**Kick-off: molecular beam epitaxy system for 3 inch wafers**

University and company laboratories want to grow arsenide crystals layer by layer without buying a production machine. We'll build 12 systems a year. Aim for a build cost below €550,000 each, with no expensive dedicated tooling.

**Growth**
- Wafers are 76.2 mm across and 0.38 mm thick.
- One loading takes at least five wafers. Each is exchanged without venting the growth chamber.
- Wafers reach 900 °C and turn at up to 50 rpm.
- Five evaporated materials and arsenic are available from the first day, with room for two more sources. Several materials are molten in use.
- Each beam starts or stops within 0.25 s.
- Electron diffraction must show the surface at a grazing angle of no more than 3°.
- Base pressure in the growth chamber is 1e-10 mbar or lower, after a bake at 180 °C lasting up to two weeks.

**Room and handling**
- The machine stands within 5.0 m length, 1.75 m depth and 2.75 m height.
- Dry mass on its floor area is at most 1,700 kg.
- Each source comes out by itself for refilling.

**Interfaces**
- Vacuum flanges follow ISO 3669, and customers' own sources come on CF63. Electronics follow IEC 60297, 19 inch.
- The site supplies 400 V three-phase at 32 A, air at 6 bar, water at 3 bar and 20 °C, liquid nitrogen, dry nitrogen at 0.1 bar and toxic extraction.

**Safety**
- A stop button cuts heat and powered motion but keeps the vacuum.
- Loss of water or vacuum cuts the heat.

Processes and suppliers are open. Please come back with a layout, the load cases and a verdict on every figure above.

## Design

**What the vacuum and the heat demand**

Air presses with 0.1 MPa on every wall. On a lid over a 470 mm bore that is 0.1 × π × 235² = 17 kN. At 900 °C a black wafer radiates 107 kW/m² over 0.00456 m², or 490 W, so the heater needs a margin above that. About 30,000 cm² of baked steel giving off 1e-12 mbar l/s per cm² releases 3e-8 mbar l/s. A 400 l/s pump holds this at 7.5e-11 mbar before duct losses. This needs clean stainless steel, metal seals and a real bake.

**A machine in one line**

A cabinet 1.16 m deep behind a 1.49 m growth section would make 2.65 m, against the 1.75 m allowed. Cabinet, growth chamber and loading column therefore stand in a row.

The load lock could join that row too. A 203 mm lock and another 76 mm gate would move the transfer rod out by 279 mm and lengthen its stroke as much, taking 4.52 m to 5.08 m. I put the lock under a buffer chamber instead, and a lift carries the wafers up.

An actuator on top of the lift would add its 586 mm travel and pass 3.0 m. The lift's screw stands beside its tube. The backing pump and helium compressor stand apart, which saves floor length and mass.

**Sources from below, wafer face down**

Horizontal sources would spill their melts. Eight CF63 ports point up at the wafer's centre, 40° off vertical, and two more stand at 18°. Five cells and a bought arsenic cracker are fitted. A crucible 33 mm wide and 100 mm deep keeps its melt at 40° if filled upright to 33 × tan 40° / 2 = 14 mm below its rim. The wafer lies face down on a 2.4 mm ledge in a molybdenum holder, in a 76.8 mm pocket.

Legs under the chamber would stand where the sources draw out, so it overhangs from a welded wall on its pump duct. Taking 350 kg at 0.8 m, the moment is 2.7 kN m. Over standoffs 270 mm apart, this pulls two M16 screws with 5 kN each, or 32 MPa. The wall stands between two 200 × 100 × 8 posts. Two adjustable struts help to carry the column.

**Chamber and lid**

The chamber is 304L, 480 mm across with a 5 mm wall. Air gives 0.1 × 240 / 5 = 5 MPa in the shell. A half-ball head lets the source ports enter it without a flat floor, which would need much thicker plate.

An elastomer ring would limit pressure and bake on the large lid, so it seals on copper wire. The wire needs an estimated 640 kN; 32 M10 bolts at 26 kN give 832 kN. A liquid nitrogen tank surrounds the growth space, and a water-cooled shroud lines the head.

**Motion through unbroken walls**

Shutters, wafer rotation, lift and transfer rod are driven by magnets through solid walls. Sliding seals would leak, and bellows on the shutters would flex at every layer. Bellows remain on slower or rarer movements, such as the 25 mm wafer stage.

A shutter's tantalum paddle weighs 18 g at 82 mm from its shaft: 1.2e-4 kg m². Turning it 70° in 0.15 s needs 217 rad/s², hence 0.026 N m; the air actuator gives 0.12 N m. A belt over pulleys with 24 and 96 teeth turns the wafer.

**Heating the wafer**

A slotted graphite element of 2 ohms takes 38² / 2 = 720 W at 38 V, against the 490 W above. Six tantalum shields lie behind it. The wafer's holder, the heater and its shields are made of molybdenum, tantalum, graphite and pyrolytic boron nitride.

**Six wafers through a round door**

Holders are 96 mm wide, and the door's opening is 136 mm. With slots 16 mm apart, the lowest of six lies 44 mm below the door's centre, where the opening is still 104 mm wide. Seven centred slots would leave 92 mm and fail. The 126 mm cassette passes the 146.4 mm tubes at the gate with 10 mm on each side.

A key on the lift picks up the cassette after a quarter turn of its pedestal. The rod's fork then carries one holder 578 mm to the stage.

**Processes for twelve a year**

Casting patterns can't be repaid at this volume, and porous castings are a risk in this vacuum. Tubes and sections are sawn, plates laser-cut, shells rolled or spun, and flanges turned. Short ports are one piece with their flanges, which saves a weld. Chamber walls are TIG-welded from the vacuum side, then electropolished. Crucibles are deposited on mandrels, which asks for slight draft.

The cost aim also makes rod and lift share their tube section, bushes and magnets. Pumps, gates, gauges, viewports, motors, magnets and most electronics are bought.

**Stopping without losing the vacuum**

Two stop buttons drop three contactors: cell and wafer heat; sublimator, gun and bake; motor drives and valves. The other pumps and the gauges are on a separate live row. An interlock board also cuts heat on loss of water or vacuum. The lift's screw locks itself, and shut gates stay locked without air.

**Order of assembly**

1. Weld, coat and level the frame.
2. Weld and leak-test the chamber with its shroud, then bolt it to the wall.
3. Fit the transfer gate and the source shutters, with blades from above.
4. Hang the nitrogen tank and main shutter under the lid; lower the lid, then the manipulator.
5. Fit sources, instruments and pumps.
6. Add the column, struts and rod; align the rod with a dummy holder.
7. Join the cabinet, connect services, test interlocks and bake.

**Check against the brief**

- Cost: not costed; parts and bought units must be priced before release. Sawn and welded parts, shared rod parts and standard flanges serve it. Tooling: no casting patterns, but spinning formers and crucible mandrels are still to be priced.
- Wafer size: met. Five wafers a loading: met, with six. Exchange without venting: met, by two gates.
- 900 °C: to be tested; 720 W is installed.
- 50 rpm: to be tested; the drive is chosen for 60.
- Sources: met, with six fitted and two blanked ports that have shutter places of their own. Refilling singly: missed for one cell. The cracker's valve positioner crosses the axis of the cell beside it, so the cracker must come off first; the other sources draw out along their own axes. Before release, the cracker's positioner must be moved clear of every neighbouring source's way out; the model still has it across that cell's axis.
- Beam switching in 0.25 s: to be tested; the aim is 0.15 s.
- Diffraction: met, at 2.5°.
- 1e-10 mbar and the 180 °C bake: to be tested.
- Length and height: met, at 4.52 m and 2.47 m. Depth: met, at 1.49 m over rigid parts and about 1.56 m with the camera's cable.
- Mass: to be tested by weighing. The first estimate was 1,300 kg, but adding up the parts gives about 1,500 kg.
- Flanges: met at the CF ports; missed at the lid's wire seal and the KF flanges of the backing and roughing lines, which lie outside ISO 3669. This stays open: the KF flanges must change to CF unless the buyer, still to be asked, allows them; the lid needs that consent in any case, as common CF sizes end below its 470 mm bore. Racks: met. Air, water, nitrogen and extraction connections: met; their flows are to be tested.
- Electrical supply: to be tested; an estimated 15 kW draws 15,000 / (1.73 × 400) = 22 A. The cabinet doesn't feed the helium compressor and backing pump, so their share of the 32 A has to be settled.
- Stop function and heat cut-off: to be tested on the wired machine.

I accept some weak spots. The lock door and its window have rubber seals, whose life through a two-week bake is to be tested. A 52 mm shutter paddle can't pass its own port, so changing one means lifting the manipulator. Motors, belt, actuators and sensors come off before each bake. The flux gauge must come off before the lid. The lid's deflection, estimated below 0.3 mm, still has to be measured.

design.py (build123d, millimetres) builds the pieces and their assembly, and ends with product, the parts list, where each made piece names the folder of its shop programs. Its other words: bodies: what moves as one, the first standing still; joins: how the copies of a body hold; joints: a tree, each at 0 in the pose drawn; stops: copies that meet at the end of a range; couples: gears, screws, belts and cables; followers: pushed along until they touch; springs: their two ends; order: each copy with the way it comes from, and how far; show: about six seconds of the product at work; yearly: how many are made in a year; spec: the ratings, loads, sizes and flows of such a product; drives: what moves each axis; tools: tool points with their payload; harnesses: wires and cables with their ends, holds and runs, cut to length. Part 1 of 9:

FILE: design.py
"""Research molecular beam epitaxy system for 3 inch wafers.

Origin: on the floor under the growth chamber's axis. The transfer rod points along +x and the racks face -y.
Sizes, features, pieces, layout (places, joins and order, module by module), services, assembly, product.
"""

from collections import namedtuple
from math import atan2, cos, degrees, hypot, radians, sin, sqrt, tan

from build123d import *


# Knife-edge flanges to ISO 3669, with the tube that each takes
Conflat = namedtuple("Conflat", "outside thick bolts hole thread circle recess tip gasket_bore tube wall")
CF = {
    16: Conflat(34, 7.5, 6, 4.4, 4, 27, 21.4, 18.3, 16, 19.05, 1),
    25: Conflat(54, 12, 4, 6.7, 6, 41.3, 33, 27.7, 25, 25.4, 1.5),
    40: Conflat(70, 12.7, 6, 6.7, 6, 58.7, 48.3, 41.9, 37, 38.1, 1.5),
    63: Conflat(114, 17.5, 8, 8.4, 8, 92.2, 82.5, 77.2, 63.7, 70, 2),
    100: Conflat(152, 20, 16, 8.4, 8, 130.3, 120.6, 115.3, 101.8, 101.6, 2),
    160: Conflat(203, 22, 20, 8.4, 8, 181, 171.4, 166.1, 152.6, 152.4, 3),
    200: Conflat(254, 24.5, 24, 8.4, 8, 231.8, 222.2, 216.9, 203.4, 203.2, 3),
}
KNIFE_TIP, KNIFE_FLOOR, KNIFE_SLOPE, KNIFE_BACK = 0.65, 1.2, 20, 0.2
KNIFE_ROOT = 0.5  # the radius at the foot of the recess's wall
EDGE, LEAK_GROOVE, VENT = 0.5, (2.5, 0.4), 5  # chamfer of turned edges; width and depth of a flange's helium groove; vent of a closed tube
GASKET_THICK, SOCKET, WELD_GAP = 2, 6, 0.2  # a port tube ends SOCKET behind its flange's face
STUBS = {25: 52, 40: 52, 63: 60, 100: 36, 160: 49}  # the tubes of the short ports, which are one piece with their flanges
PITCH, FINE = {3: 0.5, 4: 0.7, 5: 0.8, 6: 1, 8: 1.25, 10: 1.5, 12: 1.75, 16: 2}, 1

# Frame
FRONT, BACK, TOP = -590, 570, 2040
POST_X, POST_W, POST_D, POST_WALL = -840, 200, 100, 8
SOLE_Z, SOLE_THICK, CAP_THICK = 70, 20, 5
POST_Z = SOLE_Z + SOLE_THICK
BEAM_Z, BEAM_H, BEAM_W, BEAM_WALL = 120, 200, 50, 4
BEAM_TOP = BEAM_Z + BEAM_H
WALL_X, WALL_W = -825, 100  # the wall's face toward the chamber
WALL_Y0, WALL_Y1 = FRONT + POST_D, BACK - POST_D
HEADER_Z, HEADER_H, UPRIGHT_Y, UPRIGHT_WALL = 1845, 180, 250, 5
CROSS_X, LEG_Y, DIAGONAL_RUN = 660, -245, 410
OUTRIGGER_X, OUTRIGGER_Z, OUTRIGGER_LENGTH = 625, 128, 175
GUSSET_TOE, GUSSET_H = -320, 515
MOUNT_Z, MOUNT_H, MOUNT_THICK, MOUNT_HOLE = 1460, 440, 20, 230
STANDOFFS = [(y, z) for y in (-168, 168) for z in (-135, 135)]
QUILT_Y, QUILT_Z, QUILT_THICK = (-315, 450), (975, 1910), 40
QUILT_SCREWS = [(y, z) for y in (-260, 260) for z in (-190, 190)]
BAKE_AT, BAKE_NECK, BAKE_SIZE, BAKE_SCREWS = (385, -230), 90, (100, 420, 80), [(0, -35), (0, 35)]  # the bake heater, from the mount's centre
BAKE_SOCKETS = {"power": (-16, 0), "sensor": (22, 0)}
MANIFOLD_Y, MANIFOLD_Z, MANIFOLD_WAYS, MANIFOLD_PITCH = (-462, -402), 400, 12, 45
MANIFOLD_H = (MANIFOLD_WAYS + 1) * MANIFOLD_PITCH
MANIFOLD_SCREWS, MANIFOLD_GRIP = [(0, 12), (0, MANIFOLD_H - 12)], 14
MANIFOLD_UNION, MANIFOLD_ELBOW, MANIFOLD_SWITCH = 20, 50, 85  # below the manifold's end, out from the elbow, and up its back
AIR_TIE, HOSE_TIES = (200, 440), [(-1110, y) for y in (-200, 40, 280)]  # of the air hose on the wall sheet, and of the water hoses under the cabinet's floor
STOP_Z, STOP_CABLE_HOLE, HOIST_Z, HOIST_BOSS, HOIST_COLLAR = 1030, 20, 1895, 32, 5
CASTOR_SCREW_Z = (210, 290)  # screws for the shipping castors
LEG_SCREW_Z, SILL_SCREWS = (160, 220, 280), [(y, z) for y in (-360, -265) for z in (-65, 65)]
TENT_HOLES, HEADER_HOLES = [(y, z) for y in (-25, 25) for z in (355, 860, 1365)], [(-100, 1990), (100, 1990)]  # tapped for the bake tent, in the front post and the header
STRUT_LUG, STRUT_EYE, STRUT_D, STRUT_LENGTH, STRUT_SPAN, STRUT_TOP_Z = 15, 16, 25, 440, 505, 755
STRUT_X = CROSS_X - BEAM_W / 2 - STRUT_LUG - STRUT_EYE / 2
STRUT_ENDS = [((top, STRUT_TOP_Z), (foot, STRUT_TOP_Z - sqrt(STRUT_SPAN**2 - (foot - top) ** 2))) for top, foot in ((-25, -165), (195, 250))]  # y and z of each eye

# Cabinet; racks to IEC 60297
UNIT, PANEL_W, PANEL_THICK, RACK_HOLES, RACK_EDGE = 44.45, 482.6, 3, 465, 6.35
BAY_X, BAY_W, RACK_TUBE, RACK_WALL = (-1840, -1240), 500, 50, 6
RACK_X0, RACK_X1 = BAY_X[0] - BAY_W / 2 - RACK_TUBE, BAY_X[1] + BAY_W / 2 + RACK_TUBE
RACK_POSTS = (RACK_X0 + RACK_TUBE / 2, sum(BAY_X) / 2, RACK_X1 - RACK_TUBE / 2)
RACK_Y, RACK_Z = -557, 186  # the strips' faces; the line from which units are counted
SILL_Z, SILL_H, SILL_WALL, STRIP_THICK, SHEET = 130, 70, 3, 6, 2
ROOF_Z, WALL_BACK = TOP - SHEET, WALL_X - WALL_W - SHEET
OPENING_Z = (SILL_Z + SILL_H, ROOF_Z - SILL_H)
TIE_SCREW_Y, RACK_BOLT_Z, BAY_SCREW_Z = (-400, 380), (500, 1700), (350, 1850)
POWER_X0, POWER_Z, POWER_RETURN = -2405, 135, 100
POWER_W = RACK_X0 - POWER_X0
FLOOR_Z, FLOOR_THICK, FLOOR_LIP, SERVICE_X, AIR_WAY = SILL_Z + RACK_TUBE, 2.5, 80, -1090, (-1045, 420)
SERVICE_PLATE, SERVICE_PORTS = (56, 146), {"return": (0, 45), "supply": (0, 0), "air": (0, -45)}
PUMP_LINES, PUMP_LINE_Y, PUMP_BULKHEAD, NIPPLE_LENGTH, NOZZLE_BORE = {"exhaust": -1360, "roughing": -1280, "purge": -1200}, 480, (220, 70, 8), 100, 7  # the cryopump's, in the roof
TRAY_X, TRAY_Z, TRAY_SIZE, TRAY_SHEET, TRAY_RAIL, TRAY_SCREWS = -1432, 1332, (300, 285, 30), 1.5, (420, 6), [(12, 18), (288, 18)]  # under the cryopump
GEAR_THICK, DIN_RAIL_Z, DIN_RAIL_LENGTH = 2.5, (620, 1060, 1400), 700
RAIL_RIVETS = [(side * (DIN_RAIL_LENGTH / 2 - 10), 0) for side in (-1, 1)]
RAIL_DEVICES = {  # width, height, depth
    "Contactor": (55, 90, 100), "Safety relay": (23, 100, 115), "Control supply": (70, 125, 125), "Controller": (240, 100, 80),
    "Stepper drive": (32, 115, 90), "Terminal row": (240, 60, 50),
}
RAIL_LOADS = [  # on each rail, from its middle toward the front
    [("Terminal row", 180), ("Contactor", -20), ("Contactor", -110)],
    [("Control supply", 290), ("Safety relay", 220), ("Terminal row", 60), ("Board carrier", -190)],
    [("Controller", 190), *[("Stepper drive", 20 - 60 * k) for k in range(3)], ("Contactor", -190)],
]
WIRE_DUCT, DUCT_SLOT, WIRE_DUCT_Z, RISER_X, RISER_Z = 60, 25, (770, 1230), 385, (300, 1900)
CABLE_WAY, CABLE_WAYS = (310, 80), [(60, 440), (0, 880), (160, 1720)]  # in the gear plate
GEAR_TIES, GEAR_BACK_TIES = [(-300, 235), (0, 235), (250, 235)], [(220, 1160), (220, 1320), (0, 340), (150, 340)]
BOARD_SIZE, BOARD_THICK, BOARD_CORNER, BOARD_Z, PLUG_PITCH, PLUG_ROW = (160, 100), 1.6, 3, 18, 38, 41
BOARD_PLUGS = {  # J1 to J4 along the interlock board's upper edge and J5 to J8 along its lower, with the net of each pin
    "supply": ("+24V_IN", "GND", "SAFE_IN"), "coils": ("HEAT", "GND", "VOLTS", "GND"),
    "status": ("WATER_OK", "VACUUM_OK", "DOORS_OK", "ROD_OK", "LIFT_OK", "LOCK_OK", "UP", "DOWN"), "side door": ("+24V", "DOOR_3", "GND"),
    "rear doors": ("+24V", "DOOR_1", "GND", "+24V", "DOOR_2", "GND"), "racks": ("+24V", "VACUUM", "+24V", "KEY", "+24V", "WATER", "+24V", "LOCK"),
    "island": ("HEAT", "ROD_GATE", "LIFT_GATE", "LOCK_GATE", "GND"), "column": ("+24V", "ROD", "LIFT", "GND", "UP", "DOWN"),
}
SUPPORT_Y, SUPPORT_THICK, SUPPORT_PIN, SUPPORT_LANES = -124, 4, 200, (36, 66)  # the strips behind the rack units
SUPPORT_TIES = range(300, 1901, 100)
ISLAND_AT, ISLAND_SCREWS, ISLAND_PORTS = (20, 620), [(-120, 0), (120, 0)], [(27 * k - 114, 32) for k in range(8)]
ISLAND_INLETS = {"air": -90, "bus": 50, "power": 90}
CABLE_SLOT, CABLE_SLOT_Z, GLAND_Z, DOOR_SENSOR_Z = (350, 110), 890, 235, 235
TIE_BAR, TIE_BAR_Z, BRIDGE_W, BRIDGE_H = (36, 5), 865, 10, 32
DOOR_DEPTH, DOOR_GAP, HINGE_OFF, DOOR_HINGE_Z, LATCH_IN = 20, 3, 7, (200, 1480), 35
DOOR_SENSOR_X, KEEPER_SENSOR, SENSOR_LENGTH = [x - BAY_W / 2 + 2 * LATCH_IN for x in BAY_X], 45, 60
DOOR_STUD, BAY_STUD = (60, HINGE_OFF + SHEET, 380), (-2230, 430)  # earth studs, from the hinge and on the power bay's floor
STRAP_TIES = [*[(x + 100, 420) for x in BAY_X], (-2290, 270)]  # of each door's earth wire, in the floor
DOOR_H = OPENING_Z[1] - OPENING_Z[0] - 2 * DOOR_GAP
INSTRUMENTS = {  # width and height of the cut-out, depth behind the panel
    "Ion gauge controller": (170, 76, 200), "Vacuum gauge controller": (180, 72, 220), "Ion pump controller": (200, 96, 330),
    "Cryopump controller": (196, 156, 300), "Turbo controller": (106, 124, 200), "Temperature controller": (45, 45, 100),
    "Bake controller": (170, 108, 180), "Key switch": (22, 22, 45), "Cabinet fan": (116, 116, 40), "Power meter": (120, 68, 60),
    "Bake timer": (110, 100, 90), "Main isolator": (100, 92, 90), "Blanking cover": (92, 92, 8), "Service socket": (70, 60, 45),
    "Phase lamp": (22, 22, 45),
}
HEAVY_INSTRUMENTS, REST_SPAN, REST_REACH, REST_BAR = ("Cryopump controller", "Ion pump controller"), 530, 250, (3, 25)
PANEL_LOADS = {  # instruments in each panel: name, x from its middle, z from its lower edge
    "Gauge panel": [("Ion gauge controller", -125, 219), *[("Vacuum gauge controller", x, z) for x in (-120, 110) for z in (47, 133)]],
    "Ion pump panel": [("Ion pump controller", 45, 66), ("Key switch", -165, 55)],
    "Pump panel": [("Cryopump controller", -118, 88), ("Turbo controller", 108, 102)],
    "Temperature panel": [("Temperature controller", -190 + 66 * k, 40) for k in range(6)],
    "Bake panel": [("Bake controller", -130, 68)],
    "Power bay front": [("Cabinet fan", 0, 1805), ("Cabinet fan", 0, 87), ("Power meter", 0, 1650), ("Bake timer", 0, 1078), ("Main isolator", 0, 832),
                        *[("Phase lamp", x, 1548) for x in (-50, 0, 50)], *[("Blanking cover", 0, 325 + 128 * k) for k in range(4)], ("Service socket", 0, 210)],
}
RACKS = [  # from the bottom of each bay, above the vent panel: name, units
    [("Breaker panel", 4), ("Breaker panel", 4), ("Blank panel 4U", 4), ("Bake panel", 4), ("Temperature panel", 2), ("Blank panel 3U", 3),
     ("Pump panel", 4), ("Ion pump panel", 3), ("Gauge panel", 6), ("Breaker panel", 4)],
    [("Heater supply", 1), ("Blank panel 3U", 3), *[("Heater supply", 1)] * 8, ("Blank panel 3U", 3), *[("Heater supply", 1)] * 2, ("Computer", 2),
     ("Blank panel 3U", 3), ("Sublimator supply", 3), ("Monitor panel", 8), ("Gun supply", 3), ("Blank panel 2U", 2)],
]
RACK_UNITS = {"Heater supply": (1, SUPPORT_Y - RACK_Y), "Sublimator supply": (3, 380), "Gun supply": (3, 380), "Computer": (2, 400)}  # units, depth
ONE_SCREW_ROW = ("Vent panel", "Heater supply", "Computer")  # the flat units have one screw in each ear, and rest on their rear pins
SOCKET_SIZES = {  # width, height (none if round) and how far it stands out
    "C13": (32, 24, 3), "screw": (42, 14, 10), "pluggable": (22, 10, 4), "D-sub": (32, 13, 4), "RJ45": (17, 15, 1), "USB-A": (15, 8, 1),
    "10kV": (20, 0, 14), "30kV": (36, 0, 14), "M12": (14, 0, 10), "M17": (20, 0, 12), "M23": (26, 0, 14), "M40": (44, 0, 18), "push-pull": (14, 0, 4),
    "strip": (150, 24, 16), "feed": (50, 24, 16),
}
SOCKETS = {  # on the back of each bought unit: kind, x, and how far below the middle
    "Heater supply": {"mains": ("C13", -160, 0), "output": ("screw", -80, 0), "set point": ("pluggable 3.81 2", 130, 0)},
    "Sublimator supply": {"mains": ("C13", -150, 30), "output": ("M40 2", 20, 30)},
    "Gun supply": {"mains": ("C13", -150, 0), "output": ("30kV", 20, 0)},
    "Computer": {"mains": ("C13", -150, 0), "control": ("RJ45", -60, 0), "screen": ("USB-A", -10, 0), "network": ("RJ45", 60, 0), "video": ("USB-A", 110, 0)},
    "Monitor": {"24 V": ("pluggable 5.08 2", 130, 130), "screen": ("USB-A", -80, 130)},
    "Breaker row": {"feed": ("feed", -130, 25), "bay": ("feed", -130, -25), "racks": ("strip", 60, 0)},
    "Ion gauge controller": {"mains": ("C13", 55, 0), "gauge": ("M17 6", 0, 0), "relay": ("pluggable 3.81 2", -55, 0)},
    "Vacuum gauge controller": {"mains": ("C13", 60, 0), "gauge": ("M17 6", 0, 0), "relay": ("pluggable 3.81 2", -55, 0)},
    "Ion pump controller": {"mains": ("C13", 70, 0), "growth": ("10kV", -60, 0), "buffer": ("10kV", -20, 0)},
    "Cryopump controller": {"mains": ("C13", 65, 0), "cold head": ("M23 4", 0, 0), "valves": ("M12 4", 0, -50)},
    "Turbo controller": {"mains": ("C13", 25, -30), "pump": ("M17 8", -20, 25)},
    "Bake controller": {"mains": ("C13", 55, 25), "three-phase": ("feed", 50, -25), "heater": ("M17 3", -30, -25), "tent": ("M23 6", -60, 20), "sensor": ("push-pull 2", -10, 25)},
    "Temperature controller": {"loop 1": ("screw", 0, 15), "loop 2": ("screw", 0, 0), "control": ("screw", 0, -15)},
    "Power meter": {"line": ("screw", 0, 0)},
    "Bake timer": {"24 V": ("screw", 0, 0)},
    "Main isolator": {"line": ("feed", 0, 28), "load": ("feed", 0, -28)},
    "Service socket": {"mains": ("screw", 0, 0)},
}
PLUG_LENGTHS, PLUG_NUT = {"10kV": 45, "30kV": 70}, 10  # of the high-voltage plugs beyond their sockets, and over them
BREAKER_DEPTH, MONITOR_DEPTH = 54, 45
BREAKER_SCREWS, BREAKER_RIVET_PITCH, BREAKER_BOX = (406, 122), 76, (422, 164)
BREAKER_RIVETS = [*[(k * BREAKER_RIVET_PITCH, side * BREAKER_RIVET_PITCH) for k in range(-2, 3) for side in (-1, 1)], *[(side * BREAKER_SCREWS[0] / 2, 0) for side in (-1, 1)]]
MONITOR_SCREWS, MONITOR_SIZE, HANDLE_D, HANDLE_OUT = (420, 160), (398, 320), 10, 35
HANDLE_FEET = [(0, side * MONITOR_SCREWS[1] / 2) for side in (-1, 1)]

# Growth chamber
CHAMBER_R, CHAMBER_WALL, SEAM_Z = 240, 5, 1270  # the head is a half ball about the seam's centre
LID_R, LID_THICK, LID_Z, LID_BOLTS, LID_CIRCLE, LID_SOCKET = 265, 29, 1675, 32, 506, 12
LID_TOP = LID_Z + LID_THICK
WIRE_SEAL_R, WIRE_SEAL_W, WIRE_GROOVE, LID_BORE, LID_HOLE = 242, 1.7, (3, 1.2), 200, 10.5
TRANSFER_Z, WAFER_Z = 1355, 1370
DUCT_X, DUCT_W, DUCT_Z, DUCT_WALL, DUCT_END, DUCT_END_W = -665, 280, (1292, 1628), 10, 20, 384
DUCT_WINDOW = (DUCT_W - 2 * DUCT_WALL - 20, DUCT_Z[1] - DUCT_Z[0] - 2 * DUCT_WALL - 20, 30)  # width, height, corner
JACK_BLOCK = (70, 40, 64, 25)  # foot, top, height, thickness
PUMP_X, PUMP_FACE_Z, PUMP_SIZE, PUMP_NECK, PUMP_SOCKET_PITCH = -455, 1668, (340, 450, 205), 72, 40
PUMP_JACKS = [(x, y) for x in (-135, 135) for y in (-118, 118)]
PUMP_SOCKET, BUFFER_PUMP_SOCKET = Plane((104, 172, PUMP_NECK + PUMP_SIZE[2] + 60), z_dir=(0, 1, 0)), Plane((-110, 0, 230))  # in each pump's axes
CRYO_FACE_X = -1020
BAYONET_R, BAYONET_AZIMUTHS, TALL_PORT_Z, LOW_PORT_Z = 205, (-25, 25), 1845, 1740
CRYO_R, CRYO_WALL, CRYO_Z, CRYO_RING, CRYO_PIPE, CRYO_DIP_Z = (193, 217), 2, (1280, 1625), 4, 16, 1305
FACE_SEAL_THREAD, FACE_SEAL_PITCH, FACE_SEAL_BORE, FACE_SEAL_GASKET, FACE_SEAL_MOUTH = 22.23, 1.814, 10.2, 0.7, 14.2  # metal face seal 1/2 inch
UNION_H, HANGER_X, HANGER_W, HANGER_SCREWS = 42, -200, 70, [(-215, -20), (-215, 20)]
UNION_TIP_Z = CRYO_Z[1] - CRYO_RING + UNION_H
BAYONET_TAIL = UNION_TIP_Z + FACE_SEAL_GASKET - TALL_PORT_Z
SHROUD_R, SHROUD_WALL, SHROUD_GAP, SHROUD_FOOT_D, SHROUD_FOOT_TILT, SHROUD_FOOT_AZIMUTHS = 210, 4, 6, 8, 32, (37.5, 172.5, 262.5)
COIL_D, COIL_WALL, COIL_BEND, COIL_AZIMUTH, COIL_TILTS = 8, 1, 16, 217.5, (43, 74)  # its two turns lie so far off the bowl's axis
COIL_LEGS, COIL_END_Z, COIL_LEAD = [(95, 22), (95, -8)], -290, 35  # inlet and outlet, from the head's centre; the straight at each end of a turn
SOURCE_TILT, SOURCE_REACH, SOURCE_THROW = 40, 490, 250  # off vertical; from the wafer to the flange, and to the mouth
SOURCE_AZIMUTHS = [-120 + 45 * k for k in range(8)]
CRACKER_PORT, EMPTY_PORTS = 1, (4, 6)  # five cells and a cracker; two ports at the back are blanked
SHUTTER_LEAD, SHUTTER_DIP, SHUTTER_REACH, SHUTTER_SWING = 22.5, 9, 290, 70
SHUTTER_INSIDE, BLADE_THROW, BLADE_D, BLADE_THICK = 116, 236, 52, 0.5
MAIN_SHUTTER_R, MAIN_SHUTTER_AZIMUTH = 168, 175
MAIN_BLADE_Z, MAIN_BLADE_D, MAIN_SWING = 1339, 120, 45  # shades the whole wafer from every source
STOP_ARM_AZIMUTH, STOP_ARM_REACH, STOP_ARM_W, STOP_ARM_THICK, STOP_ARM_SCREW, STOP_ARM_SLIT, STOP_HEAD = -50, 45, 10, 10, -10, 1.5, 10  # its stops, under the lid
HOOD_SIZE, HOOD_Z, HOOD_LENGTH = 164, 46, 370
FLUX_STROKE = 200
GUN_AZIMUTH, GUN_GRAZING = 73, 2.5  # the cradle's lip shades the wafer's centre only under 1.7 degrees
CRACKER_HUB, CRACKER_WAY, CRACKER_PORT_WAY = 110, (0.92, -0.26, 0.29), (-0.31, 0.92, 0.22)  # in the axes of its flange
MAST_AT, MAST_D, MAST_H = (-90, 195), 16, 200
CABLE_RING_R, CABLE_RING_W, CABLE_RING_Z, CABLE_RING_THICK = 285, 20, 1161, 5
GATE_THICK, GATE_STROKE, GATE_X, GATE_CYLINDER, GATE_CRANK = 76, 170, 304, 60, 48

# Effusion cell, from its flange's face
CELL_MOUTH = SOURCE_THROW - SOURCE_REACH
CELL_BASE_Z, CELL_FOIL, CELL_CAN_D, CELL_RING_THICK, CRUCIBLE_D, CRUCIBLE_WALL = -132, 0.3, 46, 2, 33.2, 0.8
JACKET_Z, JACKET_LENGTH, JACKET_D, WATER_PIPE_D, WATER_PIPE_X, WATER_PIPE_OUT, WATER_FEED_Z = -228, 110, 62, 5, 27, 95, -215
FEEDTHROUGH_Y, FEEDTHROUGH_OUT, FILAMENT_R, FILAMENT_LEGS = 15, 130, 20, 18
CELL_BASE_THICK, CELL_POST_D, CELL_POST_BORE, CELL_POST_THREAD, CELL_TENON = 3, 5, 2, 10, 4
CELL_SHIELDS, CELL_SHIELD_D, CELL_SHIELD_NOTCH, CELL_SHIELD_HOLE, CELL_SPACER_WALL = 2, 43.6, (12, 10), 3.2, 0.5
WATER_STUB_D, WATER_STUB_WALL, WATER_STUB_Z = 9.53, 2.1, 11.5  # tube 3/8 x 0.083 inch

# Shutter drive, from its flange's face
THIMBLE_BORE, THIMBLE_DEPTH, SHUTTER_SHAFT_D, SHUTTER_BUSH, SHUTTER_MAGNET, END_PLAY = 16, 112, 8, 10, 40, 0.2
SLEEVE_D, SLEEVE_Z, SLEEVE_SEAT, ACTUATOR_Z, ACTUATOR_FITTING, ACTUATOR_FLAT = 34, 42, (30.05, 58), 165, (24, 30), 2.5

# Manipulator
STAGE_Z, STAGE_THICK, STAGE_STROKE = 1855, 30, 25
STAGE_TOP = STAGE_Z + STAGE_THICK
STAGE_BASE = LID_TOP + CF[200].thick
GUIDE_RODS, CASE_PILLARS = [(-52, -52), (-52, 52)], [(88, -36), (88, 36)]
STAGE_SCREW, STAGE_LUG = (0, 88), (70, 66)  # the stage's motor stands behind the housing, clear of the belt case
MOTOR_SEAT, HOME_AT, HOME_OUT, HOME_GAP, STAGE_SENSOR_LENGTH = 12, (45, 56), 8, 1.5, 50
INDEX_Z, INDEX_SCREW, INDEX_HEAD, INDEX_GAP, YOKE_SEAT_R = 1941, (5, 6), 3.5, 1, 25
MOTOR_PLATE, SPIN_PLATE_SCREWS, BELT_SLACKEN = 4, [(-10, -36), (-10, 36)], 6  # the screws count from the motor's axis
BELT_CASE_Z, BELT_CASE_H, BELT_Z, BELT_W, BELT_TAKE_UP, SPIN_MOTOR_X, ROTOR_PULLEY_HUB = 1935, 37, 1952, 9, 2, 75, 58
ROTOR_PULLEY_D, ROTOR_TEETH, MOTOR_PULLEY_D, MOTOR_TEETH, TOOTH_GAP = 60.6, 96, 14.8, 24, (1.2, 0.75)  # GT2; width and depth of a gap
HOUSING_H, INNER_BEARING_Z, OUTER_BEARING_Z, SPIN_MAGNET_Z = 99, (10, 76), (25, 78), (36, 74)  # from the stage's top
BEARING_W, BEARING_NUT, ROTOR_D, ROTOR_SEAT, ROTOR_BORE, CIRCLIP_GROOVE = 7, 42, 24.6, 25.01, 19, (37.5, 1.85)
STAGE_BELLOWS, GUIDE_D, GUIDE_ROOT, GUIDE_FOOT, GUIDE_SEAT, GUIDE_SKIRT, GUIDE_GROOVE = (76, 56), 19.9, 0.8, 28, 26, 50, (19, 1.3)
GUIDE_SHOULDER, STAGE_THREAD_Z = STAGE_Z - GUIDE_SKIRT - STAGE_STROKE - STAGE_BASE, 6.5
HUB_BOSS, HUB_FLAT, HUB_SCREWS, HUB_PLAY = (38, 22), 17.5, (6, 16), 0.1  # the screws count from the shaft's lower end
HUB_Z, HEATER_Z, HEATER_BACK_Z, HEATER_SHIELDS, HEATER_POST_X = 1460, 1389, 1404, 6, 36
HEATER_D, HEATER_MOUTH, HEATER_FOIL, HEATER_BACK, HEATER_LEAD_D, HEATER_LEAD_Y = 96, 86, 0.5, 5, 2, 4
STEM_D, STEM_WALL, FOOT_Z, FOOT_D, FOOT_H, FOOT_SOCKET, FOOT_SCREWS = 14, 1, 1433, 15, 20, 16, (4, 12)
HEATER_HUB, HEATER_HUB_SLOT, HEATER_HUB_FLAT = 26, 11, 12
STRAP_Z, STRAP_W, STRAP_THICK, CLAMP_SIZE, CLAMP_Y, CLAMP_SCREW_Y, CLAMP_PINCH_Z = 1415, 8, 0.4, (6, 10, 13), 7, 9, 10
POST_BODY, POST_FLATS, POST_STUD, POST_SLEEVE, POST_HOLE, HEATER_WASHER = 6, (5, 4), 5, (8.4, 17), 8.8, 0.5
HOLDER_D, HOLDER_THICK, HOLDER_LEDGE, HOLDER_SEAT, WAFER_D, WAFER_THICK = 96, 4, 0.5, 96.6, 76.2, 0.38
Stepper = namedtuple("Stepper", "size holes thread pilot")
NEMA_17, NEMA_23 = Stepper(42, 31, 3, 22), Stepper(57, 47.14, 4, 38.1)

# Loading column
COLUMN_X, BUFFER_R, BUFFER_WALL, BUFFER_TOP, BUFFER_NECK = 578, 118, 3, 1621, 85
LOCK_GATE_Z, LOCK_GATE_AZIMUTH = 1069, -135
LOCK_D, LOCK_WALL, LOCK_Z, LOCK_FLOOR, LOCK_CAP = 203.2, 3, (792, 1000), 14, 6
DOOR_Y, DOOR_Z, DOOR_D, DOOR_TUBE, DOOR_FLANGE, DOOR_THICK = -150, 925, 180, 142, 16, 18
DOOR_HINGE, DOOR_BOLT, KNOB_OUT, DOOR_SWING = (-108, 9), (102, -9), 32, 100  # pivots: across the door, and out from its seat
HINGE_SEAT, HINGE_HEADS, HINGE_H, HINGE_PIN, CLEVIS_W, CLEVIS_SLOT, CLEVIS_PIN, DOOR_CHAMFER = -84, -97, 90, 70, 28, 9.2, 24, 3
GLASS_GROOVE = (139.2, 146.8, 2.3)
DOOR_GROOVE, DOOR_GROOVE_DEPTH, DOVETAIL = (151.6, 164.2), 3.9, 76
LIFT_FACE_Z, LIFT_STROKE, LIFT_FOOT_Z, LIFT_HEAD_Z, LIFT_PLATE = 1668, 580, 1695, 2412, 10
LIFT_COVER, LIFT_SCREW, LIFT_MAGNET_Z = (88, 104), (0, 36), 2303
LIFT_PLATE_SCREWS, LIFT_MOTOR_SHAFT, JOURNAL_D, JOURNAL_PLAY, JOURNAL_FLAT, SCREW_BUSH, SCREW_BUSH_FLANGE = [(-32, 0), (32, 0)], 20, 5, 0.2, 0.5, (8, 7), (12, 1.5)
CUP_D, CUP_BORE, CUP_RIM, CUP_KEYHOLE, COUPLING_D, COUPLING_HUB, COUPLING_JAWS = 20, 16, 1.8, 5, 14, 7, 8
CASSETTE_Z, CASSETTE_H, CASSETTE_PLATE, CASSETTE_PITCH, CASSETTE_SLOTS = 1440, 140, 4, 16, 6
CASSETTE_D, CASSETTE_FLATS, KEY_SLOT, KEY_SEAT, KEY_BIT, KEY_PILOT = 126, 102, (50, 14), 2, 6, 5
KEY_W, KEY_LEAD, KEY_DROP = 10, 1.4, 6  # the chamfer round the key's seat, and how far the key goes on once the cassette stands
LAMP_AT, SWITCH_BOX_SCREWS, PEDESTAL_PINS = (-52, 52), [(-24, -63), (2, -63)], [(-30, 0), (30, 0)]
SWITCH_BOX_SOCKETS = [(-70, 12), (-70, 38)]
PEDESTAL_PIN_D, PEDESTAL_PIN_H, PEDESTAL_PIN_LEAD = 10, 6, 3
PEDESTAL_D, PEDESTAL_TURN, PEDESTAL_STOP_D, PEDESTAL_STOP_R, PEDESTAL_STOP_SEAT = 80, 90, 10, 37, 4

# Transfer rod; the lift has the same tubes, bushes and magnets
ROD_FACE_X, ALIGNER_GAP, ALIGNER_D, ALIGNER_RING, ALIGNER_CIRCLE = 735, 62, 150, 15, 130
NOSE_X = ROD_FACE_X + CF[63].thick + ALIGNER_GAP + ALIGNER_RING
ROD_TUBE_X, ROD_MAGNET_X = (915, 2050), 1943
PROBE_TUBE, PROBE_BORE, PROBE_ROD, PROBE_MAGNET, PROBE_BUSH = 28, 25, 15.8, 60, 12
PROBE_YOKE, PROBE_RING, PROBE_GUIDE, PLUG_LENGTH, PLUG_LIP, SLEEVE_LENGTH, STOP_RING = 44, 26, 20, 30, 5, 118, 2
FORK_X, FORK_SHANK, FORK_TONGUE, ROD_BACK, TOOL_THREAD, TOOL_STUD, ROD_BORE = 780, 105, 62, 20, 12, 14, 11
BARB, BARB_LENGTH, BUSH_SLIT, BUSH_FLANGE, BUSH_BARB_Z, BUSH_GROOVE = 0.4, 2, 3, (48, 2), 7, 2.5  # of the snap-in bushes
GUIDE_COLLAR, GUIDE_FINGERS, GUIDE_SLIT, GUIDE_SLIT_ANGLES = 6, 12, 5, (0, 60, 120)
ALIGNER_BELLOWS, NOSE_D, LIFT_SENSOR_Y = (72, 58), 38, -24
ROD_SENSOR_X, ROD_SENSOR_H = 870, 16

X, Y, Z = Vector(1, 0, 0), Vector(0, 1, 0), Vector(0, 0, 1)
CUT = Mode.SUBTRACT
ON_BASE = (Align.CENTER, Align.CENTER, Align.MIN)


# ---------------------------------------------------------------- Ports

def heading(azimuth, rise=0):
    """The unit vector at that angle from +x and above the horizontal."""
    return Vector(cos(radians(azimuth)) * cos(radians(rise)), sin(radians(azimuth)) * cos(radians(rise)), sin(radians(rise)))


def facing(origin, way):
    """A plane that looks that way, with its x level."""
    way = Vector(way).normalized()
    return Plane(origin, x_dir=X if abs(way.Z) > 0.9999 else Z.cross(way), z_dir=way)


Port = namedtuple("Port", "size face length")  # flange, its sealing plane looking outward, length of its tube


def port(size, start, way, reach, length=None):
    return Port(size, facing(Vector(start) + way * reach, way), length or STUBS[size])


WAFER_CENTRE, HEAD_CENTRE, BUFFER_CENTRE = Z * WAFER_Z, Z * SEAM_Z, Vector(COLUMN_X, 0, TRANSFER_Z)
SOURCE_PORTS = [port(63, WAFER_CENTRE, heading(a, SOURCE_TILT - 90), SOURCE_REACH, 195) for a in SOURCE_AZIMUTHS]
SPARE_SOURCE_PORTS = [port(63, WAFER_CENTRE, heading(a, -72), 380) for a in (127.5, 307.5)]
SHUTTER_PORTS = [port(25, HEAD_CENTRE, heading(a + SHUTTER_LEAD, -SHUTTER_DIP), SHUTTER_REACH) for a in SOURCE_AZIMUTHS]
PYROMETER_PORT = port(40, HEAD_CENTRE, -Z, 290)
SHROUD_FEET = [facing(way * (SHROUD_R - SHROUD_WALL), way) for way in (heading(a, SHROUD_FOOT_TILT - 90) for a in SHROUD_FOOT_AZIMUTHS)]  # from the head's centre
HEAD_PORTS = [*SOURCE_PORTS, *SPARE_SOURCE_PORTS, *SHUTTER_PORTS, PYROMETER_PORT]
SHELL_PORTS = {
    "transfer": port(160, Z * TRANSFER_Z, X, GATE_X, 76),
    "screen": port(100, Z * 1345, heading(GUN_AZIMUTH - 180), 270),
    "gun": port(40, WAFER_CENTRE, heading(GUN_AZIMUTH, -GUN_GRAZING), 290),
    "spare": port(63, Z * 1332, heading(-75), 296),
    "view": port(63, WAFER_CENTRE, heading(-45, 15), 303),
    "side view": port(63, Z * 1340, heading(-136), 296),
    "flux": port(40, Z * 1310, heading(127.5), 290),
    "roughing": port(40, Z * 1540, heading(110), 290),
}
DUCT_PORTS = {
    "ion pump": port(160, (PUMP_X, 0, 0), Z, PUMP_FACE_Z),
    "analyser": port(40, (PUMP_X, 0, 1440), -Y, 230, 95),
    "gauge": port(40, (PUMP_X - 90, 0, 1440), Y, 187),
    "sublimator": port(40, (PUMP_X + 70, 0, 1380), Y, 187),
    "cryopump": port(160, Z * MOUNT_Z, -X, -CRYO_FACE_X, 349),
}
BAYONET_PORTS = [port(40, heading(a) * BAYONET_R, Z, TALL_PORT_Z, 157) for a in BAYONET_AZIMUTHS]
MAIN_SHUTTER_PORT = port(25, heading(MAIN_SHUTTER_AZIMUTH) * MAIN_SHUTTER_R, Z, TALL_PORT_Z, 157)
MAIN_STOPS = [tuple(MAIN_SHUTTER_PORT.face.origin + heading(a) * STOP_ARM_REACH + heading(a + side) * (STOP_ARM_W + STOP_HEAD) / 2)[:2]
              for a, side in ((STOP_ARM_AZIMUTH, 90), (STOP_ARM_AZIMUTH - MAIN_SWING, -90))]
SPARE_LID_PORT = port(40, heading(-103) * 195, Z, LOW_PORT_Z)
LID_PORTS = [*BAYONET_PORTS, MAIN_SHUTTER_PORT, SPARE_LID_PORT]
CRYO_SLEEVES = [  # tube, length and the plane of the outer end
    (127, 36, facing((CRYO_R[1], 0, TRANSFER_Z), X)),
    (152.4, 42, facing((-CRYO_R[1], 0, MOUNT_Z), -X)),
    (101.6, 32, SHELL_PORTS["screen"].face.offset(CRYO_R[1] - 270)),
    (38.1, 26, facing(heading(GUN_AZIMUTH) * CRYO_R[1] + Z * round(WAFER_Z - CRYO_R[1] * tan(radians(GUN_GRAZING))), heading(GUN_AZIMUTH))),
    (38.1, 26, SHELL_PORTS["flux"].face.offset(CRYO_R[1] - 290)),
    (70, 28, SHELL_PORTS["spare"].face.offset(CRYO_R[1] - 296)),
    (70, 28, SHELL_PORTS["side view"].face.offset(CRYO_R[1] - 296)),
    (70, 28, facing(heading(-45) * CRYO_R[1] + Z * 1425, heading(-45))),
]
BUFFER_PORTS = {
    "transfer": port(160, BUFFER_CENTRE, -X, COLUMN_X - GATE_X - GATE_THICK, 107),
    "view": port(160, BUFFER_CENTRE, -Y, 140),
    "pump": port(63, BUFFER_CENTRE, Y, 157),
    "rod": port(63, BUFFER_CENTRE, X, ROD_FACE_X - COLUMN_X),
    "lock": port(160, BUFFER_CENTRE, -Z, TRANSFER_Z - LOCK_GATE_Z - GATE_THICK, 119),
}
LOCK_GATE = Plane((COLUMN_X, 0, LOCK_GATE_Z), x_dir=heading(LOCK_GATE_AZIMUTH - 90), z_dir=Z)
BUFFER_PORTS["lock"] = BUFFER_PORTS["lock"]._replace(face=Plane(LOCK_GATE.offset(GATE_THICK).origin, LOCK_GATE.x_dir, -Z))
BUFFER_GAUGE_PORT = port(40, (COLUMN_X, 0, 1225), heading(9), 128)
LIFT_PORT = port(40, (COLUMN_X, 0, 0), Z, LIFT_FACE_Z)
LOCK_PORTS = {
    "gate": Port(160, LOCK_GATE, 63),
    "cross": port(40, (COLUMN_X, 0, 912), X, 128, 26),
    "turbo": port(63, (COLUMN_X, 0, DOOR_Z), Y, 156),
}
DOOR_SEAT = facing((COLUMN_X, DOOR_Y, DOOR_Z), -Y)


# ---------------------------------------------------------------- Features, each added to the part that is being built

def block(x0, x1, y0, y1, z0, z1, mode=Mode.ADD):
    with Locations(((x0 + x1) / 2, (y0 + y1) / 2, (z0 + z1) / 2)):
        Box(abs(x1 - x0), abs(y1 - y0), abs(z1 - z0), mode=mode)


def discs(d, z0, z1, at=((0, 0),), plane=Plane.XY, bore=0, mode=Mode.ADD):
    """Round bosses or tubes at those points of the plane, from z0 to z1 along its normal."""
    with BuildSketch(plane.offset(z0)) as sketch:
        with Locations(*at):
            Circle(d / 2)
            if bore:
                Circle(bore / 2, mode=CUT)
    extrude(sketch.sketch, z1 - z0, dir=plane.z_dir, mode=mode)


def holes(d, z0, z1, at=((0, 0),), plane=Plane.XY):
    discs(d, z0, z1, at, plane, mode=CUT)


def pads(w, h, z0, z1, r=0, at=((0, 0),), plane=Plane.XY, mode=Mode.ADD):
    """Rectangular pads or pockets with corners of radius r."""
    with BuildSketch(plane.offset(z0)) as sketch:
        with Locations(*at):
            RectangleRounded(w, h, r) if r else Rectangle(w, h)
    extrude(sketch.sketch, z1 - z0, dir=plane.z_dir, mode=mode)


def hexagons(flats, z0, z1, at=((0, 0),), plane=Plane.XY, mode=Mode.ADD):
    with BuildSketch(plane.offset(z0)) as sketch:
        with Locations(*at):
            RegularPolygon(flats / 2, 6, major_radius=False)
    extrude(sketch.sketch, z1 - z0, dir=plane.z_dir, mode=mode)


def prism(outline, z0, z1, plane=Plane.XY, r=0, mode=Mode.ADD):
    with BuildSketch(plane.offset(z0)) as sketch:
        Polygon(*outline, align=None)
        if r:
            fillet(sketch.vertices(), r)
    extrude(sketch.sketch, z1 - z0, dir=plane.z_dir, mode=mode)


def turned(profile, plane=Plane.XY, mode=Mode.ADD):
    """A closed profile of (diameter, z) revolved about the plane's normal; a third number rounds that corner."""
    with BuildSketch(Plane(plane.origin, plane.x_dir, -plane.y_dir)) as sketch:
        Polygon(*[(d / 2, z) for d, z, *_ in profile], align=None)
        for d, z, r in (corner for corner in profile if len(corner) == 3):
            fillet(sketch.vertices().sort_by_distance((d / 2, z, 0))[0], r)
    revolve(sketch.sketch, Axis(plane.origin, plane.z_dir), mode=mode)


def chamfered_disc(d, z0, z1, plane=Plane.XY, bore=0, edge=EDGE):
    turned([(bore, z0), (d - 2 * edge, z0), (d, z0 + edge), (d, z1 - edge), (d - 2 * edge, z1), (bore, z1)], plane)


def stepped(start, steps, plane=Plane.XY, bore=0, mode=Mode.ADD):
    """A stepped shaft or bore from z = start: each step is (diameter, the z at which it ends)."""
    starts = [start, *[z for _, z in steps]]
    turned([(bore, start), *[p for (d, z), z0 in zip(steps, starts) for p in ((d, z0), (d, z))], (bore, starts[-1])], plane, mode)


def stud(d, tip, shoulder, pitch=None):
    """The profile of a threaded end, from the axis at its tip over chamfer and relief to its shoulder."""
    pitch = pitch or PITCH[d]
    lead, core = pitch if shoulder > tip else -pitch, round(d - 1.5 * pitch, 1)
    return [(0, tip), (core, tip), (d, tip + 0.8 * lead), (d, shoulder - 2 * lead), (core, shoulder - 2 * lead), (core, shoulder)]


def lugged_disc(d, lugs, z0, z1, corner=4, blend=8):
    """A disc with lugs along x, each as (the x of its end, width), blended into its rim."""
    with BuildSketch(Plane.XY.offset(z0)) as sketch:
        Circle(d / 2)
        for end, w in lugs:
            with Locations((end / 2, 0)):
                RectangleRounded(abs(end), w, corner)
        fillet([v for v in sketch.vertices() if abs(hypot(v.X, v.Y) - d / 2) < 0.01 and abs(v.Y) > 1], blend)
    extrude(sketch.sketch, z1 - z0)


def tooth_gaps(d, teeth):
    return circle_of(d + TOOTH_GAP[0] - 2 * TOOTH_GAP[1], teeth)


def folded(path, thick, z0, z1, plane=Plane.XY):
    """Sheet whose middle follows the path, bent to an inside radius of one thickness."""
    with BuildSketch(plane.offset(z0)) as sketch:
        with BuildLine():
            FilletPolyline(*path, radius=1.5 * thick)
        trace(line_width=thick)
    extrude(sketch.sketch, z1 - z0, dir=plane.z_dir)


def section_radius(wall):
    """The outer corner of a hollow section: cold-formed to EN 10219, or from a wall of 6 hot-finished to EN 10210."""
    return (2 if wall < 6 else 1.5) * wall


def box_section(w, h, wall, z0, z1, plane=Plane.XY):
    with BuildSketch(plane.offset(z0)) as sketch:
        RectangleRounded(w, h, section_radius(wall))
        RectangleRounded(w - 2 * wall, h - 2 * wall, section_radius(wall) - wall, mode=CUT)
    extrude(sketch.sketch, z1 - z0, dir=plane.z_dir)


def vented_section(w, h, wall, length):
    """A length that is welded shut at both ends; its vent lies in the -y wall"""
    with BuildPart() as part:
        box_section(w, h, wall, 0, length)
        holes(VENT, 0, h, [(0, length / 2)], Plane.XZ)
    return part.part


def bowl(r, wall, rim=0):
    """A half ball below the origin, with a straight rim above it."""
    with BuildSketch(Plane.XZ) as sketch:
        Circle(r)
        Circle(r - wall, mode=CUT)
        Rectangle(r, r, align=(Align.MIN, Align.MAX), mode=Mode.INTERSECT)
        if rim:
            with Locations((r - wall, 0)):
                Rectangle(wall, rim, align=Align.MIN)
    revolve(sketch.sketch, Axis.Z)


def circle_of(d, count, start=None):
    """Points on a pitch circle, which straddle the x axis unless a start angle is given."""
    angles = [radians((180 / count if start is None else start) + 360 * k / count) for k in range(count)]
    return [(d / 2 * cos(a), d / 2 * sin(a)) for a in angles]


def corners(w, h, x=0, y=0):
    return [(x + i * w / 2, y + j * h / 2) for i in (-1, 1) for j in (-1, 1)]


def flipped(plane):
    return Plane(plane.origin, plane.x_dir, -plane.z_dir)


def knife_outline(size):
    """The recess of a CF face as (diameter, depth), from its floor over the knife's tip to its wall."""
    cf = CF[size]
    return [(cf.tip - 2 * KNIFE_BACK, KNIFE_FLOOR), (cf.tip, KNIFE_TIP), (cf.recess, KNIFE_TIP + (cf.recess - cf.tip) / 2 * tan(radians(KNIFE_SLOPE)), KNIFE_ROOT)]


def cf_face(size, plane=Plane.XY, tapped=0):
    """Knife edge and bolt holes, cut into metal that lies on the plane's +z side; tapped is the depth of the threads."""
    cf = CF[size]
    turned([(0, 0), (0, KNIFE_FLOOR), *knife_outline(size), (cf.recess, 0)], plane, CUT)
    holes(cf.thread if tapped else cf.hole, 0, tapped or cf.thick, circle_of(cf.circle, cf.bolts), plane)


def cf_flange(size, plane=Plane.XY, tapped=0):
    chamfered_disc(CF[size].outside, 0, CF[size].thick, plane)
    cf_face(size, plane, tapped)


def leak_groove(size):
    """Leads helium to the gasket in a leak test"""
    pads(CF[size].outside + 2, LEAK_GROOVE[0], 0, LEAK_GROOVE[1], mode=CUT)


def port_holes(ports, origin):
    """Openings for the tubes of those ports, in a wall whose own origin lies at that point of the machine."""
    for p in ports:
        holes(CF[p.size].tube + WELD_GAP, -SOCKET - p.length - 6, 0, plane=Plane(p.face.origin - Vector(origin), p.face.x_dir, p.face.z_dir))


def tube(d, wall, length):
    with BuildPart() as part:
        with BuildSketch():
            Circle(d / 2)
            Circle(d / 2 - wall, mode=CUT)
        extrude(amount=length)
    return part.part


def ring(outside, bore, length):
    return tube(outside, (outside - bore) / 2, length)


# ---------------------------------------------------------------- Standard parts, flanges and port tubes

def hex_bolt(d, length):
    """ISO 4017."""
    flats, head = {5: (8, 3.5), 6: (10, 4), 8: (13, 5.3), 10: (16, 6.4), 12: (18, 7.5), 16: (24, 10)}[d]
    with BuildPart() as part:
        hexagons(flats, 0, head)
        discs(d, -length, 0)
    return part.part


def cap_screw(d, length):
    """ISO 4762."""
    head, key = {3: (5.5, 2.5), 4: (7, 3), 5: (8.5, 4), 6: (10, 5), 8: (13, 6), 16: (24, 14)}[d]
    with BuildPart() as part:
        stepped(-length, [(d, 0), (head, d)])
        hexagons(key, 0.45 * d, d, mode=CUT)
    return part.part


def button_screw(d, length):
    """ISO 7380."""
    head, high, key = {3: (5.7, 1.65, 2), 4: (7.6, 2.2, 2.5), 5: (9.5, 2.75, 3), 6: (10.5, 3.3, 4), 8: (14, 4.4, 5)}[d]
    with BuildPart() as part:
        turned([(0, -length), (d, -length), (d, 0), (head, 0), (0.9 * head, 0.4 * high), (0.5 * head, high), (0, high)])
        hexagons(key, 0.4 * high, high, mode=CUT)
    return part.part


def set_screw(d, length):
    """ISO 4026."""
    with BuildPart() as part:
        turned([(0, -length), (0.75 * d, -length), (d, 0.125 * d - length), (d, 0), (0, 0)])
        hexagons(d / 2, -d / 2, 0, mode=CUT)
    return part.part


def nut(d):
    """ISO 4032."""
    flats, high = {3: (5.5, 2.4), 8: (13, 6.8), 12: (18, 10.8), 16: (24, 14.8)}[d]
    with BuildPart() as part:
        hexagons(flats, 0, high)
        holes(d, 0, high)
    return part.part


def gasket(size):
    """A copper ring, with the grooves that the two knife edges have pressed into it."""
    cf, half = CF[size], GASKET_THICK / 2
    bite = half - KNIFE_TIP
    side = [(cf.gasket_bore, half), (cf.tip - 2 * KNIFE_BACK, half), (cf.tip, KNIFE_TIP), (cf.tip + 2 * bite / tan(radians(KNIFE_SLOPE)), half), (cf.recess - 0.75, half),
            (cf.recess - 0.15, half - 0.3)]
    with BuildPart() as part:
        turned([*side, *[(d, -z) for d, z in reversed(side)]])
    return part.part


def weld_flange(size, tapped=True):
    """A CF flange with a socket for its tube, which is welded from the inside."""
    cf = CF[size]
    with BuildPart() as part:
        cf_flange(size, tapped=cf.thick if tapped else 0)
        leak_groove(size)
        stepped(0, [(cf.tube - 2 * cf.wall, SOCKET), (cf.tube + WELD_GAP, cf.thick)], mode=CUT)
    return part.part


def port_stub(size):
    """A short port, turned in one piece with its tapped flange."""
    cf = CF[size]
    with BuildPart() as part:
        cf_flange(size, tapped=cf.thick)
        leak_groove(size)
        discs(cf.tube, cf.thick, SOCKET + STUBS[size])
        holes(cf.tube - 2 * cf.wall, 0, SOCKET + STUBS[size])
    return part.part


def blank_flange(size):
    with BuildPart() as part:
        cf_flange(size)
    return part.part


def viewport_flange(size, view):
    with BuildPart() as part:
        cf_flange(size)
        stepped(0, [(view - 4, CF[size].thick / 2), (view, CF[size].thick)], mode=CUT)
    return part.part


def viewport_glass(size, view):
    with BuildPart() as part:
        discs(view, CF[size].thick / 2, CF[size].thick - 2)
    return part.part


def make_bored_flange_cf160():
    return weld_flange(160, tapped=False)


def make_button_screw_m3x8():
    return button_screw(3, 8)


def make_button_screw_m4x10():
    return button_screw(4, 10)


def make_button_screw_m5x10():
    return button_screw(5, 10)


def make_button_screw_m6x12():
    return button_screw(6, 12)


def make_button_screw_m8x16():
    return button_screw(8, 16)


def make_cap_screw_m4x16():
    return cap_screw(4, 16)


def make_cap_screw_m4x25():
    return cap_screw(4, 25)


def make_cap_screw_m5x20():
    return cap_screw(5, 20)


def make_cap_screw_m6x20():
    return cap_screw(6, 20)


def make_cap_screw_m6x45():
    return cap_screw(6, 45)


def make_cap_screw_m8x30():
    return cap_screw(8, 30)


def make_cap_screw_m16x45():
    return cap_screw(16, 45)


def make_gasket_cf16():
    return gasket(16)


def make_gasket_cf25():
    return gasket(25)


def make_gasket_cf40():
    return gasket(40)

def make_gasket_cf63():
    return gasket(63)


def make_gasket_cf100():
    return gasket(100)


def make_gasket_cf160():
    return gasket(160)


def make_gasket_cf200():
    return gasket(200)


def make_hex_bolt_m6x20():
    return hex_bolt(6, 20)


def make_hex_bolt_m8x30():
    return hex_bolt(8, 30)


def make_hex_bolt_m8x35():
    return hex_bolt(8, 35)


def make_hex_bolt_m8x50():
    return hex_bolt(8, 50)


def make_hex_bolt_m10x60():
    return hex_bolt(10, 60)


def make_hex_bolt_m12x30():
    return hex_bolt(12, 30)


def make_nut_m8():
    return nut(8)


def make_port_tube_25_4x157():
    return tube(25.4, 1.5, 157)


def make_port_tube_38_1x26():
    return tube(38.1, 1.5, 26)


def make_port_tube_38_1x95():
    return tube(38.1, 1.5, 95)


def make_port_tube_38_1x157():
    return tube(38.1, 1.5, 157)


def make_port_tube_70x28():
    return tube(70, 2, 28)


def make_port_tube_70x195():
    return tube(70, 2, 195)


def make_port_tube_101_6x32():
    return tube(101.6, 2, 32)


def make_port_tube_127x36():
    return tube(127, 2, 36)


def make_port_tube_152_4x42():
    return tube(152.4, 3, 42)


def make_port_tube_152_4x63():
    return tube(152.4, 3, 63)


def make_port_tube_152_4x76():
    return tube(152.4, 3, 76)


def make_port_tube_152_4x107():
    return tube(152.4, 3, 107)


def make_port_tube_152_4x349():
    return tube(152.4, 3, 349)


def make_set_screw_m3x4():
    return set_screw(3, 4)


def make_set_screw_m3x6():
    return set_screw(3, 6)


def make_set_screw_m4x4():
    return set_screw(4, 4)


def make_set_screw_m4x6():
    return set_screw(4, 6)


def make_set_screw_m5x8():
    return set_screw(5, 8)


def make_tapped_flange_cf25():
    return weld_flange(25)


def make_tapped_flange_cf40():
    return weld_flange(40)


def make_tapped_flange_cf63():
    return weld_flange(63)


def make_vented_bolt_m6x12():
    with BuildPart() as part:
        add(hex_bolt(6, 12))
        holes(1.5, -12, 4)
    return part.part


def make_vented_screw_m6x10():
    with BuildPart() as part:
        add(cap_screw(6, 10))
        holes(1.5, -10, 6)
    return part.part


# ---------------------------------------------------------------- Frame

def main_post():
    """The section of both posts, with the seat of a hoist ring's boss."""
    box_section(POST_W, POST_D, POST_WALL, 0, TOP - CAP_THICK - POST_Z)
    holes(HOIST_BOSS, POST_W / 2 - POST_WALL, POST_W / 2, [(0, HOIST_Z - POST_Z)], Plane.YZ)


def make_front_post():
    with BuildPart() as part:
        main_post()
        holes(8, -POST_W / 2, POST_WALL - POST_W / 2, [((RACK_TUBE - POST_D) / 2, z - POST_Z) for z in RACK_BOLT_Z], Plane.YZ)
        holes(8, POST_D / 2 - POST_WALL, POST_D / 2, [(x, z - POST_Z) for x in (-40, 40) for z in CASTOR_SCREW_Z], Plane.XZ)
        holes(4, POST_D / 2 - POST_WALL, POST_D / 2, [(s * 30, STOP_Z - POST_Z + s * 38) for s in (-1, 1)], Plane.XZ)
        holes(6, POST_W / 2 - POST_WALL, POST_W / 2, [(y, z - POST_Z) for y, z in TENT_HOLES], Plane.YZ)
        holes(STOP_CABLE_HOLE, 0, POST_D / 2, [(0, STOP_Z - POST_Z)], Plane.XZ)  # the stop button's cable passes through the post
        holes(STOP_CABLE_HOLE, -POST_W / 2, 0, [(POST_D / 4, STOP_Z - POST_Z)], Plane.YZ)
    return part.part


def make_rear_post():
    with BuildPart() as part:
        main_post()
        holes(8, -POST_W / 2, POST_WALL - POST_W / 2, [((POST_D - RACK_TUBE) / 2, z - POST_Z) for z in RACK_BOLT_Z], Plane.YZ)
    return part.part


def make_hoist_boss():
    with BuildPart() as part:
        chamfered_disc(62, 0, HOIST_COLLAR)
        turned([(0, -18), (HOIST_BOSS - 2.4, -18), (HOIST_BOSS - 0.4, -17), (HOIST_BOSS - 0.4, 0), (0, 0)])
        holes(16, -18, HOIST_COLLAR)
    return part.part


def end_plate(w, d, thick, wall, thread=0, x=0):
    """A cap for a section with that wall, or a sole with the thread of a levelling foot."""
    with BuildPart() as part:
        with BuildSketch():
            RectangleRounded(w, d, section_radius(wall))
            if thread:
                with Locations((x, 0)):
                    Circle(thread / 2, mode=CUT)
        extrude(amount=thick)
    return part.part


def make_post_sole():
    return end_plate(POST_W, POST_D, SOLE_THICK, POST_WALL, 16)


def make_post_cap():
    return end_plate(POST_W, POST_D, CAP_THICK, POST_WALL)


def make_leg_sole():
    return end_plate(RACK_TUBE, RACK_TUBE, SOLE_THICK, RACK_WALL, 16)


def make_middle_sole():
    return end_plate(2 * RACK_TUBE, RACK_TUBE, SOLE_THICK, RACK_WALL, 12, RACK_TUBE / 2)


def make_rack_sole():
    return end_plate(RACK_TUBE, RACK_TUBE, SOLE_THICK, RACK_WALL, 12)


def make_leg_cap():
    return end_plate(BEAM_W, BEAM_W, CAP_THICK, RACK_WALL)


def make_beam_cap():
    return end_plate(BEAM_W, BEAM_H, CAP_THICK, BEAM_WALL)


def make_wall_sill():
    with BuildPart() as part:
        add(vented_section(WALL_W, BEAM_H, BEAM_WALL, WALL_Y1 - WALL_Y0))
        holes(6, -WALL_W, 0, [(z, y - WALL_Y0) for y, z in SILL_SCREWS], Plane.YZ)
    return part.part


def make_wall_header():
    with BuildPart() as part:
        add(vented_section(WALL_W, HEADER_H, BEAM_WALL, WALL_Y1 - WALL_Y0))
        holes(6, -WALL_W, 0, [(z - HEADER_Z - HEADER_H / 2, y - WALL_Y0) for y, z in HEADER_HOLES], Plane.YZ)
    return part.part
